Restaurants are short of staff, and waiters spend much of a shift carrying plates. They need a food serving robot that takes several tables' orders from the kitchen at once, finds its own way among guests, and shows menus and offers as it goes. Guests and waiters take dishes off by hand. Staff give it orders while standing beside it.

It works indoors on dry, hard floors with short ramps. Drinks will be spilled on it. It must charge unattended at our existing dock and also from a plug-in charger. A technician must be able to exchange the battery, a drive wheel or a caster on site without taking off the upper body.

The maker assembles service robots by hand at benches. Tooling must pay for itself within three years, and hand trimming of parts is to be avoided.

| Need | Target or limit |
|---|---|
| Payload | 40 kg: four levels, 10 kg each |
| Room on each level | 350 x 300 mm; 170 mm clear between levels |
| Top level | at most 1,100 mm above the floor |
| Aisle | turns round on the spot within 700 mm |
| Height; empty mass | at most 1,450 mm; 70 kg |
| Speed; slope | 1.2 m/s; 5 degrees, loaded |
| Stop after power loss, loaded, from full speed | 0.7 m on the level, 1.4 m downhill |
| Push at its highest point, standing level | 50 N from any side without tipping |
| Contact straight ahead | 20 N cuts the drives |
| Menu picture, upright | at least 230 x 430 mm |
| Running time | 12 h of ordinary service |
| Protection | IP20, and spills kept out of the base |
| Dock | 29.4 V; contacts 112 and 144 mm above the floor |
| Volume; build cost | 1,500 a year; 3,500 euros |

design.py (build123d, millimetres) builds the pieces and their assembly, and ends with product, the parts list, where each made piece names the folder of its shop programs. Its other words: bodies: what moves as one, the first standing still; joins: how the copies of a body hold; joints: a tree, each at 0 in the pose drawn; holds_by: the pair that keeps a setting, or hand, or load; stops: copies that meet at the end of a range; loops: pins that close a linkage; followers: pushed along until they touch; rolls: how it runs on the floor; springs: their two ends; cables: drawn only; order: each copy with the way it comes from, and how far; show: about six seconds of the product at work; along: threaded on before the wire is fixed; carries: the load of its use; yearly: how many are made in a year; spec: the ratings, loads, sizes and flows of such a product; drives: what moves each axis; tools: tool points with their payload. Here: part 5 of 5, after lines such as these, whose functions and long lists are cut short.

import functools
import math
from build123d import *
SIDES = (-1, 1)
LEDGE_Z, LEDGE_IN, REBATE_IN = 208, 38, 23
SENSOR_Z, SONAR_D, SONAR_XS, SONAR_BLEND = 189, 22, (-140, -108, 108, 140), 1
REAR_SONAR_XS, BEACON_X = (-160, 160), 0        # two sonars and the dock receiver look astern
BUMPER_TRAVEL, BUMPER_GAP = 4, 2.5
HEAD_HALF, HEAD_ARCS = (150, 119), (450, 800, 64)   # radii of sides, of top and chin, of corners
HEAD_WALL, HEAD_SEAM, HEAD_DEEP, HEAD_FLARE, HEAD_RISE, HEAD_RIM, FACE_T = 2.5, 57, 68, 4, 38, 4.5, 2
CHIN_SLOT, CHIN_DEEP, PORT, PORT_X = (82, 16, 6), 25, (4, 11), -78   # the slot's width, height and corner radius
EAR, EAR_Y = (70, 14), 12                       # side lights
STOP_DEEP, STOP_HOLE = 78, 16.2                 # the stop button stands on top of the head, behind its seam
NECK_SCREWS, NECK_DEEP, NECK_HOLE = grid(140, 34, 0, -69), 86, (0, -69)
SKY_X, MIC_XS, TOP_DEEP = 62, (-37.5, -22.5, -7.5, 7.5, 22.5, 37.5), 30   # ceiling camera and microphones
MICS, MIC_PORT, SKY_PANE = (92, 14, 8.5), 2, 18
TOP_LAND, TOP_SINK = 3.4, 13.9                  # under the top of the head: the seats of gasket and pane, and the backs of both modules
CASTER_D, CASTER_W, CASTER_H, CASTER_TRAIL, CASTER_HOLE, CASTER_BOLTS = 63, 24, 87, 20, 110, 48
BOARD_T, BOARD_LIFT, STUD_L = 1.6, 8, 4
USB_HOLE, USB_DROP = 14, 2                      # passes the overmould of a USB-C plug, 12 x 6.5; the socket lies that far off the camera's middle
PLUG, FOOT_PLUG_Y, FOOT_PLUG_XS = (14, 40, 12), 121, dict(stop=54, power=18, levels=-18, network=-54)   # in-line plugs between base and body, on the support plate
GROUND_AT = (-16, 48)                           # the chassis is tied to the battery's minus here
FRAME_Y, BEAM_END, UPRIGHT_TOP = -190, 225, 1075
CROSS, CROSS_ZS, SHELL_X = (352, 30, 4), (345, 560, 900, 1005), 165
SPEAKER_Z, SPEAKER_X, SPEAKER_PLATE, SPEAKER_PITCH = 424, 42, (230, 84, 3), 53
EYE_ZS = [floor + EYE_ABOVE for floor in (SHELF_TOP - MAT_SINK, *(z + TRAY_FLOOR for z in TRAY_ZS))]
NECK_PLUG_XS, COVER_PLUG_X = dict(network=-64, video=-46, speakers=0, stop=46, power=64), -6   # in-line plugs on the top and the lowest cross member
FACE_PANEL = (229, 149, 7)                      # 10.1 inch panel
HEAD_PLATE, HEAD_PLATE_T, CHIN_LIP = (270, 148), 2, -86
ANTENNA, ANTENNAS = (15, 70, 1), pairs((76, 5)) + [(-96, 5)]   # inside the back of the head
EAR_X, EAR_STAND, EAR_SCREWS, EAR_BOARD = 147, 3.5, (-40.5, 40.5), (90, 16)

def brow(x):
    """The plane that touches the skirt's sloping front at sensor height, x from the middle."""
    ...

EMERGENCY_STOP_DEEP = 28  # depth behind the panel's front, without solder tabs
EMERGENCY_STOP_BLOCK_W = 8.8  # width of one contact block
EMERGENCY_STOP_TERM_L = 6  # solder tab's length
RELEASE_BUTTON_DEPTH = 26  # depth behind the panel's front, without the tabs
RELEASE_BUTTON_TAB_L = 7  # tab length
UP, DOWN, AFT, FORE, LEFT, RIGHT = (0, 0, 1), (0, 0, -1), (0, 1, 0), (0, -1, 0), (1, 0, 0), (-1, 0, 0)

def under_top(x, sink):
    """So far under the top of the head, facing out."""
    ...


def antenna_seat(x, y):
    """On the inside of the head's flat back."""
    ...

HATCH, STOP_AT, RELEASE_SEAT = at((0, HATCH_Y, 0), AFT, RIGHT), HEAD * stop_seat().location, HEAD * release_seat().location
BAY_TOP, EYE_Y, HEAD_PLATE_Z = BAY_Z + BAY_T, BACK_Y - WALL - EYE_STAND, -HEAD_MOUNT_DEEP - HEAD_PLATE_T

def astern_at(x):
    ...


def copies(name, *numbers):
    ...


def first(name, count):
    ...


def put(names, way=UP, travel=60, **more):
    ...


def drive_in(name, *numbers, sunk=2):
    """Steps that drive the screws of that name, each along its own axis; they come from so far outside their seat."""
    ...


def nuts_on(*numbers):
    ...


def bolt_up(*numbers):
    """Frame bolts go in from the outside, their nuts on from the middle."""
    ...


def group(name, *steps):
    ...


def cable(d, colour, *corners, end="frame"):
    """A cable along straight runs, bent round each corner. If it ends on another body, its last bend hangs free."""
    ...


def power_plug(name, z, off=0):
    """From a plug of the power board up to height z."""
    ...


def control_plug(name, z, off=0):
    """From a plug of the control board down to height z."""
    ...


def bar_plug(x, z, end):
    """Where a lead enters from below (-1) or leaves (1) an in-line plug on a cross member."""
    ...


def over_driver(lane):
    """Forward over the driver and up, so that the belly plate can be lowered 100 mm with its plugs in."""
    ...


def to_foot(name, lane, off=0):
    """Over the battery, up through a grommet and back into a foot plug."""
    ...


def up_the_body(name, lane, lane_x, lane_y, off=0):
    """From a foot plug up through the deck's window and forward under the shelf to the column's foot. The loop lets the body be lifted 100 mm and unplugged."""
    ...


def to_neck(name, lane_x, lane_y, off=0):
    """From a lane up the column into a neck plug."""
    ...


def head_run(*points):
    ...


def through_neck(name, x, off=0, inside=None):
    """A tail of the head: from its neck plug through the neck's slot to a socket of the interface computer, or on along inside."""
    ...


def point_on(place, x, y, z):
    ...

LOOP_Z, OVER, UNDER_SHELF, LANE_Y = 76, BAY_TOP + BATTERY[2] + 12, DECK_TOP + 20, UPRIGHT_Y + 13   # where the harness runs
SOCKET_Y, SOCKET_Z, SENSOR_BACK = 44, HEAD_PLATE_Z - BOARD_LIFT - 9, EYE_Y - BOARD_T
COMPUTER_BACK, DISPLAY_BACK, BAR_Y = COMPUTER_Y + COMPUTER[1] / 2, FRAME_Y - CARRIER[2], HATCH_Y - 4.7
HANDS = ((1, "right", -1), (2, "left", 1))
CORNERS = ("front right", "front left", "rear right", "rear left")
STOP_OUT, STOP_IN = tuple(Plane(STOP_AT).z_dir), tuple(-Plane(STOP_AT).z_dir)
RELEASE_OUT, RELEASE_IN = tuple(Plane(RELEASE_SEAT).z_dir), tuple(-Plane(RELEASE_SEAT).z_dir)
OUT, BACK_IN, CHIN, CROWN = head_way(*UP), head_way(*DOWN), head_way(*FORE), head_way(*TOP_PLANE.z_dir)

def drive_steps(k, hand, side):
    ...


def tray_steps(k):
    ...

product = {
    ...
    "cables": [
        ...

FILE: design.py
        *(cable(3, "grey", *control_plug("sonar", z, off), (lane, 143, z), (lane, -150, z), (x, -190, SENSOR_Z), (x, brow(x).origin.Y + 16, SENSOR_Z))
          for x, off, lane, z in zip(SONAR_XS, (-1.5, -4.5, 4.5, 1.5), (-84, -78, 78, 84), (169, 173, 181, 177))),
        *(cable(3, "grey", *control_plug("rear", z, off), (x, 195, z), (x, 215, SENSOR_Z), (x, astern_at(x).position.Y - 16, SENSOR_Z))
          for x, off, z in zip((*REAR_SONAR_XS, BEACON_X), (-4, 4, 0), (173, 177, 182))),
        cable(2.5, "green", *power_plug("battery", 72, 3.6), (-44, -60, 84), (-44, -60, OVER + 6), (48, 20, OVER + 6),
              *((x, GROUND_AT[1], z) for x, z in ((48, OVER + 6), (48, LEDGE_Z + 21), (18, LEDGE_Z + 21), (10, LEDGE_Z + 2.2), (GROUND_AT[0] + 16, LEDGE_Z + 2.2)))),
        # To the foot plugs
        *(cable(4, "red", *power_plug("column", LOOP_Z, off), *over_driver(44 + off), *to_foot("power", 44 + off, off)) for off in (-2.2, 2.2)),
        cable(4, "yellow", *power_plug("stop", LOOP_Z), *over_driver(54), *to_foot("stop", 54)),
        cable(5, "blue", (-30, COMPUTER_BACK, 100), (-30, -100, 100), (-54, -75, OVER), *to_foot("network", -54)),
        cable(4, "grey", *control_plug("levels", OVER), *to_foot("levels", -44)),
        # Column: power up the left upright, data up the right
        cable(4, "red", *up_the_body("power", 43.5, 71, LANE_Y, -2.2), (71, LANE_Y, 630), (71, DISPLAY_BACK, 630)),
        cable(4, "red", *up_the_body("power", 48, 78, LANE_Y, 2.2), *to_neck("power", 78, LANE_Y)),
        cable(4, "yellow", *up_the_body("stop", 52.5, 64, LANE_Y - 7), *to_neck("stop", 64, LANE_Y - 7)),
        cable(5, "blue", *up_the_body("network", -51, -78, LANE_Y), *to_neck("network", -78, LANE_Y)),
        cable(5, "black", (-60, DISPLAY_BACK, 850), (-60, -170, 850), *to_neck("video", -60, -170)),
        *(cable(3, "white", (side * SPEAKER_X, FRAME_Y + 1.6, SPEAKER_Z + 33), (side * SPEAKER_X, FRAME_Y + 1.6, 490), (side * 64, LANE_Y, 530), *to_neck("speakers", side * 64, LANE_Y, 2 * side)) for side in SIDES),
        cable(4, "grey", *up_the_body("levels", -45, COVER_PLUG_X, FRAME_Y + PLUG[2] / 2), bar_plug(COVER_PLUG_X, CROSS_ZS[0], -1)),
        # Rear cover: its one lead has a loop of 400, so that it is plugged in with the cover still beyond the brackets' tips
        cable(4, "grey", bar_plug(COVER_PLUG_X, CROSS_ZS[0], 1), bar_plug(COVER_PLUG_X, 520, 1), (-34, -169, 540), (-34, -169, 505), (-5, -169, 470), (-5, -169, EYE_ZS[0] - 3), (-5, SENSOR_BACK, EYE_ZS[0] - 3)),
        *(cable(4, "grey", (5, SENSOR_BACK, low + 3), (5, -169, low + 3), (5, -169, high - 3), (5, SENSOR_BACK, high - 3)) for low, high in zip(EYE_ZS, EYE_ZS[1:])),
        # The head's tails
        *(cable(d, colour, *through_neck(name, x, off)) for d, colour, name, x, off in (
            (5, "blue", "network", -27, 0), (5, "black", "video", -21.5, 0), (3, "white", "speakers", -12, -2), (3, "white", "speakers", 12, 2), (4, "red", "power", 27.5, 0))),
        cable(4, "yellow", *through_neck("stop", 20, inside=[(20, NECK_HOLE[1], -52), (30, 20, -56), (0, 80, -STOP_DEEP + 4)]), point_on(STOP_AT, 0, 0, -EMERGENCY_STOP_DEEP)),
        # Inside the head
        *(cable(1.5, "black", *((antenna_seat(x, y) * Pos(0, 30, z)).position for z in (ANTENNA[2], 20)), *head_run((x * 0.55, SOCKET_Y, -50), (x * 0.55, SOCKET_Y, SOCKET_Z))) for x, y in ANTENNAS),
        *(cable(1.5, "orange", *(point_on(RELEASE_SEAT, x, 0, -RELEASE_BUTTON_DEPTH - RELEASE_BUTTON_TAB_L - far) for far in (0, 12 - x)),
                *(point_on(STOP_AT, -EMERGENCY_STOP_BLOCK_W / 2, y, -EMERGENCY_STOP_DEEP - far) for far in (20, tab))) for x, y, tab in ((0, -6.7, EMERGENCY_STOP_TERM_L), (4, 0, 0))),   # to the stop rail, and to the fifth core of the stop lead
        cable(1, "orange", *head_run((0, -15, -FACE_T - FACE_PANEL[2]), (0, 15, HEAD_PLATE_Z - BOARD_LIFT))),
        *(cable(3, "black", *head_run((x, SOCKET_Y, SOCKET_Z), (x, SOCKET_Y, -50)), *(point_on(under_top(to, TOP_SINK), 0, y, z) for y, z in ((20, -20), (20, 3), (edge, 3))))
          for x, to, edge in ((15, 25, MICS[1] / 2), (40, SKY_X, 8))),
        *(cable(3, "black", *head_run((x, y, z), (x, -66, z), (to, -66, -28), (to, -SOCKET_Y - 4, -28)))
          for x, y, z, to in ((0, CHIN_LIP, -CHIN_DEEP - USB_DROP, 45), (PORT_X, 11.5 - HEAD_HALF[1], -CHIN_DEEP, -45))),

        *(cable(1.5, colour, *head_run((side * (EAR_X - 2 - EAR_STAND - BOARD_T), EAR_Y + off, -HEAD_SEAM), (side * 100, EAR_Y + off, -HEAD_SEAM), (side * 50, SOCKET_Y + off, -HEAD_SEAM),
                                       (side * 50, SOCKET_Y + off, SOCKET_Z))) for side in SIDES for colour, off in (("red", -1), ("black", 1))),
    ],
    "order": [
        # Chassis
        put("Bottom plate-1"), put(first("Dowel", 4), UP, 10), put(first("Pivot fork", 2)), *drive_in("Fork screw"),
        *(step for hand in HANDS for step in drive_steps(*hand)),
        put(["Guard roller bracket-1", "Guard roller-1"]), *drive_in("Roller screw"),
        *(put([f"Bumper switch-{k}", f"Switch plunger-{k}", f"Switch terminals-{k}"]) for k in (1, 2)), *drive_in("Switch screw"), put(first("Spring seat", 2)), *drive_in("Seat screw"),
        group("bumper frame", put("Bumper band-1"), put(["Bumper carrier-1", *first("Bumper shoe", 2)], DOWN, 30)),
        put("@bumper frame", DOWN), put(first("Bumper guide", 4), DOWN, 10), *drive_in("Guide screw"), put(first("Bumper spring", 2), UP, 20), *drive_in("Spring guide screw"),
        put(first("Striker screw", 2), AFT, 12), put(first("Striker nut", 2), AFT, 10),   # each is turned in until its switch clicks, then half a turn more, and locked
        group("bridge", put("Caster bridge-1"), put(first("Bridge standoff", 6), DOWN, 10), *drive_in("Bridge screw", *range(1, 7))),
        put("@bridge", UP, 100), *drive_in("Bridge screw", *range(7, 13)),
        *(put([f"Caster {piece}-{k}" for piece in ("plate", "fork", "link", "spring", "wheel")], DOWN, 100) for k in range(1, 5)),
        *drive_in("Caster screw", sunk=CASTER_H), *drive_in("Tail screw", sunk=CASTER_H),
        group("computer", put("Navigation computer-1"), put(copies("Bay standoff", 5, 6, 7, 8), DOWN, 10), *drive_in("Computer screw", 1, 2, 3, 4), put("Fan-1"), *drive_in("Fan screw")),
        put("@computer"), *drive_in("Computer screw", 5, 6, 7, 8), put(first("Underglow bar", 2), DOWN, 10),
        group("belly", put("Belly plate-1"), put(first("Droop buffer", 2)), *drive_in("Buffer screw"), put("Motor driver-1"), *drive_in("Driver screw"),
              put(first("Board standoff", 6), UP, 10), put("Heat pad-1", UP, 10), put("Power board-1"), *drive_in("Board screw", *range(1, 7)), put(copies("Underglow bar", 3, 4), DOWN, 10)),
        put("@belly", DOWN), *drive_in("Belly screw"),   # driver and power board get all their leads now, while they lie open from above
        group("bay", put("Battery bay-1"), put(first("Clinch nut", 4), FORE, 10), put(copies("In-line plug", 11, 12, 13), DOWN, 10)),
        group("strap", put("Battery strap-1"), put("Battery pad-1", DOWN, 10)),
        put(first("Bay standoff", 4)), put("@bay", UP, 140), put("@strap", UP, 100), *drive_in("Bay screw"),
        put(first("Post", 10), UP, 180), *drive_in("Post screw", *range(1, 11)),
        group("camera", put("Camera bracket-1"), put(copies("Clinch nut", 5, 6), DOWN, 10), put("Depth camera-1", FORE, 30), *drive_in("Camera screw", 1, 2)),
        group("lidar", put("Lidar plate-1"), put(["Lidar base-1", "Lidar rotor-1"]), *drive_in("Lidar screw")),
        group("support", put("Support plate-1"), put(first("Riser", 4)), *drive_in("Riser screw"), put(first("Plate grommet", 2), UP, 15),
              put(copies("Board standoff", 7, 8, 9, 10), DOWN, 10), put("Control board-1", DOWN), *drive_in("Board screw", 7, 8, 9, 10), put("@camera", DOWN), *drive_in("Camera foot screw"),
              put("@lidar", DOWN), *drive_in("Lidar plate screw"), put(first("In-line plug", 4), UP, 10), put("Ring terminal-3", UP, 15), *drive_in("Ground screw")),
        put("@support"), *drive_in("Post screw", *range(11, 21)), *drive_in("Hanger screw"),   # the base's leads go up to the foot plugs while its sides are open
        # Base shells
        put("Skirt-1", UP, 240), *drive_in("Ledge screw"), put("Base pane-1", FORE, 10), put(first("Ultrasonic sensor", 4), FORE, 30), put([*copies("Ultrasonic sensor", 5, 6), "Dock receiver-1"], AFT, 30),
        put("Top cover-1"), *drive_in("Cover screw"), put("Lidar guard-1"), *drive_in("Guard screw"), put("Bumper-1", UP, 20, path=[[0, 0, 17], [0, -220, 0]]),
        put("Tip sleeve-1", RIGHT, 10), put("Tip sleeve-2", LEFT, 10), *drive_in("Tip screw"),
        # Upper frame
        group("neck", put("Neck-1"), put("Edge trim-1", OUT, 10)),
        group("frame", put("Deck-1"), put("Deck collar-1", UP, 15), put(first("Beam", 2)), *drive_in("Deck screw"), put(first("Upright", 2)),
              put(copies("Dowel", *range(5, 11)), RIGHT, 10), put(copies("Dowel", *range(11, 17)), LEFT, 10),
              put(copies("Gusset", 1, 3), RIGHT, 20), put(copies("Gusset", 2, 4), LEFT, 20), *bolt_up(*range(1, 9)),
              put(first("Cross member", 4), FORE), *drive_in("Cross screw"), put(["Speaker plate-1", "Display carrier-1"], FORE), *drive_in("Plate screw"), put("@neck", UP, 140),
              put(copies("Wire saddle", 1, 3, 5), LEFT, 10), put(copies("Wire saddle", 2, 4, 6), RIGHT, 10), put(copies("Wire saddle", 7, 8), UP, 10), put(copies("In-line plug", *range(5, 11)), AFT, 10),
              put("Backing plate-7", RIGHT, 20), put("Backing plate-8", LEFT, 20), *bolt_up(21, 22, 23, 24)),
        put("@frame"), *drive_in("Beam screw"),   # its four tails are plugged in through the deck's window, before the shelf covers it
        put("Shelf-1", UP, 70), *drive_in("Shelf screw"), put(first("Shelf plug", 4) + first("Screw plug", 4), UP, 15),
        put(first("Right tray bracket", 3), RIGHT), put(first("Left tray bracket", 3), LEFT),
        *drive_in("Frame bolt", *range(9, 21)), put(copies("Backing plate", 1, 3, 5), LEFT, 15), put(copies("Backing plate", 2, 4, 6), RIGHT, 15), *nuts_on(*range(9, 21)),
        put(first("Speaker", 2), AFT), *drive_in("Speaker screw"), put("Advertising display-1", FORE), *drive_in("Display screw"),
        put("Column shell-1", FORE, 200), *drive_in("Shell screw"), put("Advertising glass-1", FORE, 20),
        # Head
        group("yoke", put("Head yoke-1"), put("Edge trim-2", OUT, 10), put(first("Neck standoff", 4), BACK_IN, 10), *drive_in("Neck screw", 5, 6, 7, 8)),
        group("head electronics", put("Head carrier-1"), put(first("Carrier nut", 4), OUT, 10), put("Depth camera-2", CHIN, 30), *drive_in("Camera screw", 3, 4),
              put(["Microphone array-1", "Ceiling camera-1"], CROWN, 20), *drive_in("Microphone screw"), put("Microphone gasket-1", CROWN, 10),
              put(copies("Board standoff", 11, 12, 13, 14), BACK_IN, 10), put("Interface computer-1", BACK_IN, 30), *drive_in("Board screw", 11, 12, 13, 14), put("@yoke", BACK_IN, 30), *drive_in("Yoke screw")),
        *(group(f"{hand} light", put(f"Side light lens-{k}"), put(f"Light board-{k}", (-side, 0, 0), 15), *drive_in("Light screw", 2 * k - 1, 2 * k)) for k, hand, side in HANDS),
        group("face", put("Face glass-1"), put("Face display-1", BACK_IN, 15)),
        group("head back", put("Head back-1"), put(first("Antenna", 3), OUT, 15),
              put(["Stop button body-1", "Stop button head-1"], STOP_OUT, 30), put("Stop button nut-1", STOP_IN, 20), put("Stop button contacts-1", STOP_IN, 15),
              put(["Brake release-1", "Brake release button-1"], RELEASE_OUT, 40), put("Brake release nut-1", RELEASE_IN, 35)),
        group("head", put("Head bezel-1"), put("@face", OUT, 20), put(["Chin pane-1", "Service port-1"], CHIN, 15), put("Ceiling pane-1", CROWN, 10), put("@head electronics", BACK_IN), *drive_in("Carrier screw"),
              put("@right light", BACK_IN, 25), put("@left light", BACK_IN, 25), put("@head back", BACK_IN), *drive_in("Head screw")),
        put("@head", FORE, 150), *drive_in("Neck screw", 1, 2, 3, 4),   # its tails are plugged in while the column is still open behind
        # Rear cover, trays, battery and hatch
        group("rear cover", put("Rear cover-1"), put(first("Level sensor", 4), FORE, 15), *drive_in("Sensor screw")),
        put("@rear cover", AFT, 320), *drive_in("Rear cover screw"), put("Shelf mat-1", UP, 20), *(step for k in (3, 2, 1) for step in tray_steps(k)),
        put("Battery-1", AFT, 270), put(copies("Battery pad", 2, 3), AFT, 30),
        group("hatch", put("Hatch-1"), put(first("Charging bar", 2), AFT, 15), put(first("Contact sleeve", 4), FORE, 10), put(first("Ring terminal", 2) + first("Contact washer", 2), FORE, 15), *drive_in("Contact screw"),
              put(["Main switch-1", "Main switch rocker-1"], AFT, 30), put("Charging jack-1", AFT, 30), put("Jack nut-1", FORE, 20)),
        put("@hatch", AFT, 120), *drive_in("Hatch screw"),   # its three tails are plugged in first, 28 mm inside the opening
    ],
    "show": [
        {"light": True, "seconds": 0.3},
        {"move": {"roll": 1100, "lidar": 2160}, "seconds": 2.6},
        {"move": {"roll": 1200, "lidar": 2520, "bumper": BUMPER_TRAVEL}, "seconds": 0.6},
        {"move": {"roll": 1130, "lidar": 3240, "bumper": 0, **{f"{corner} swivel": 180 for corner in CORNERS}}, "seconds": 0.8},
        {"move": {"roll": 0, "lidar": 4680}, "seconds": 2},
    ],
    # With everything at its rating, 109 W, the 640 Wh last nearly 6 hours; 12 hours would take a mean of 53 W.
    "spec": {"size": [503, 541, 1318], "grams": 57000, "volts": 25.6, "watts": 109, "run_hours": 5.8, "ip": 20},
}
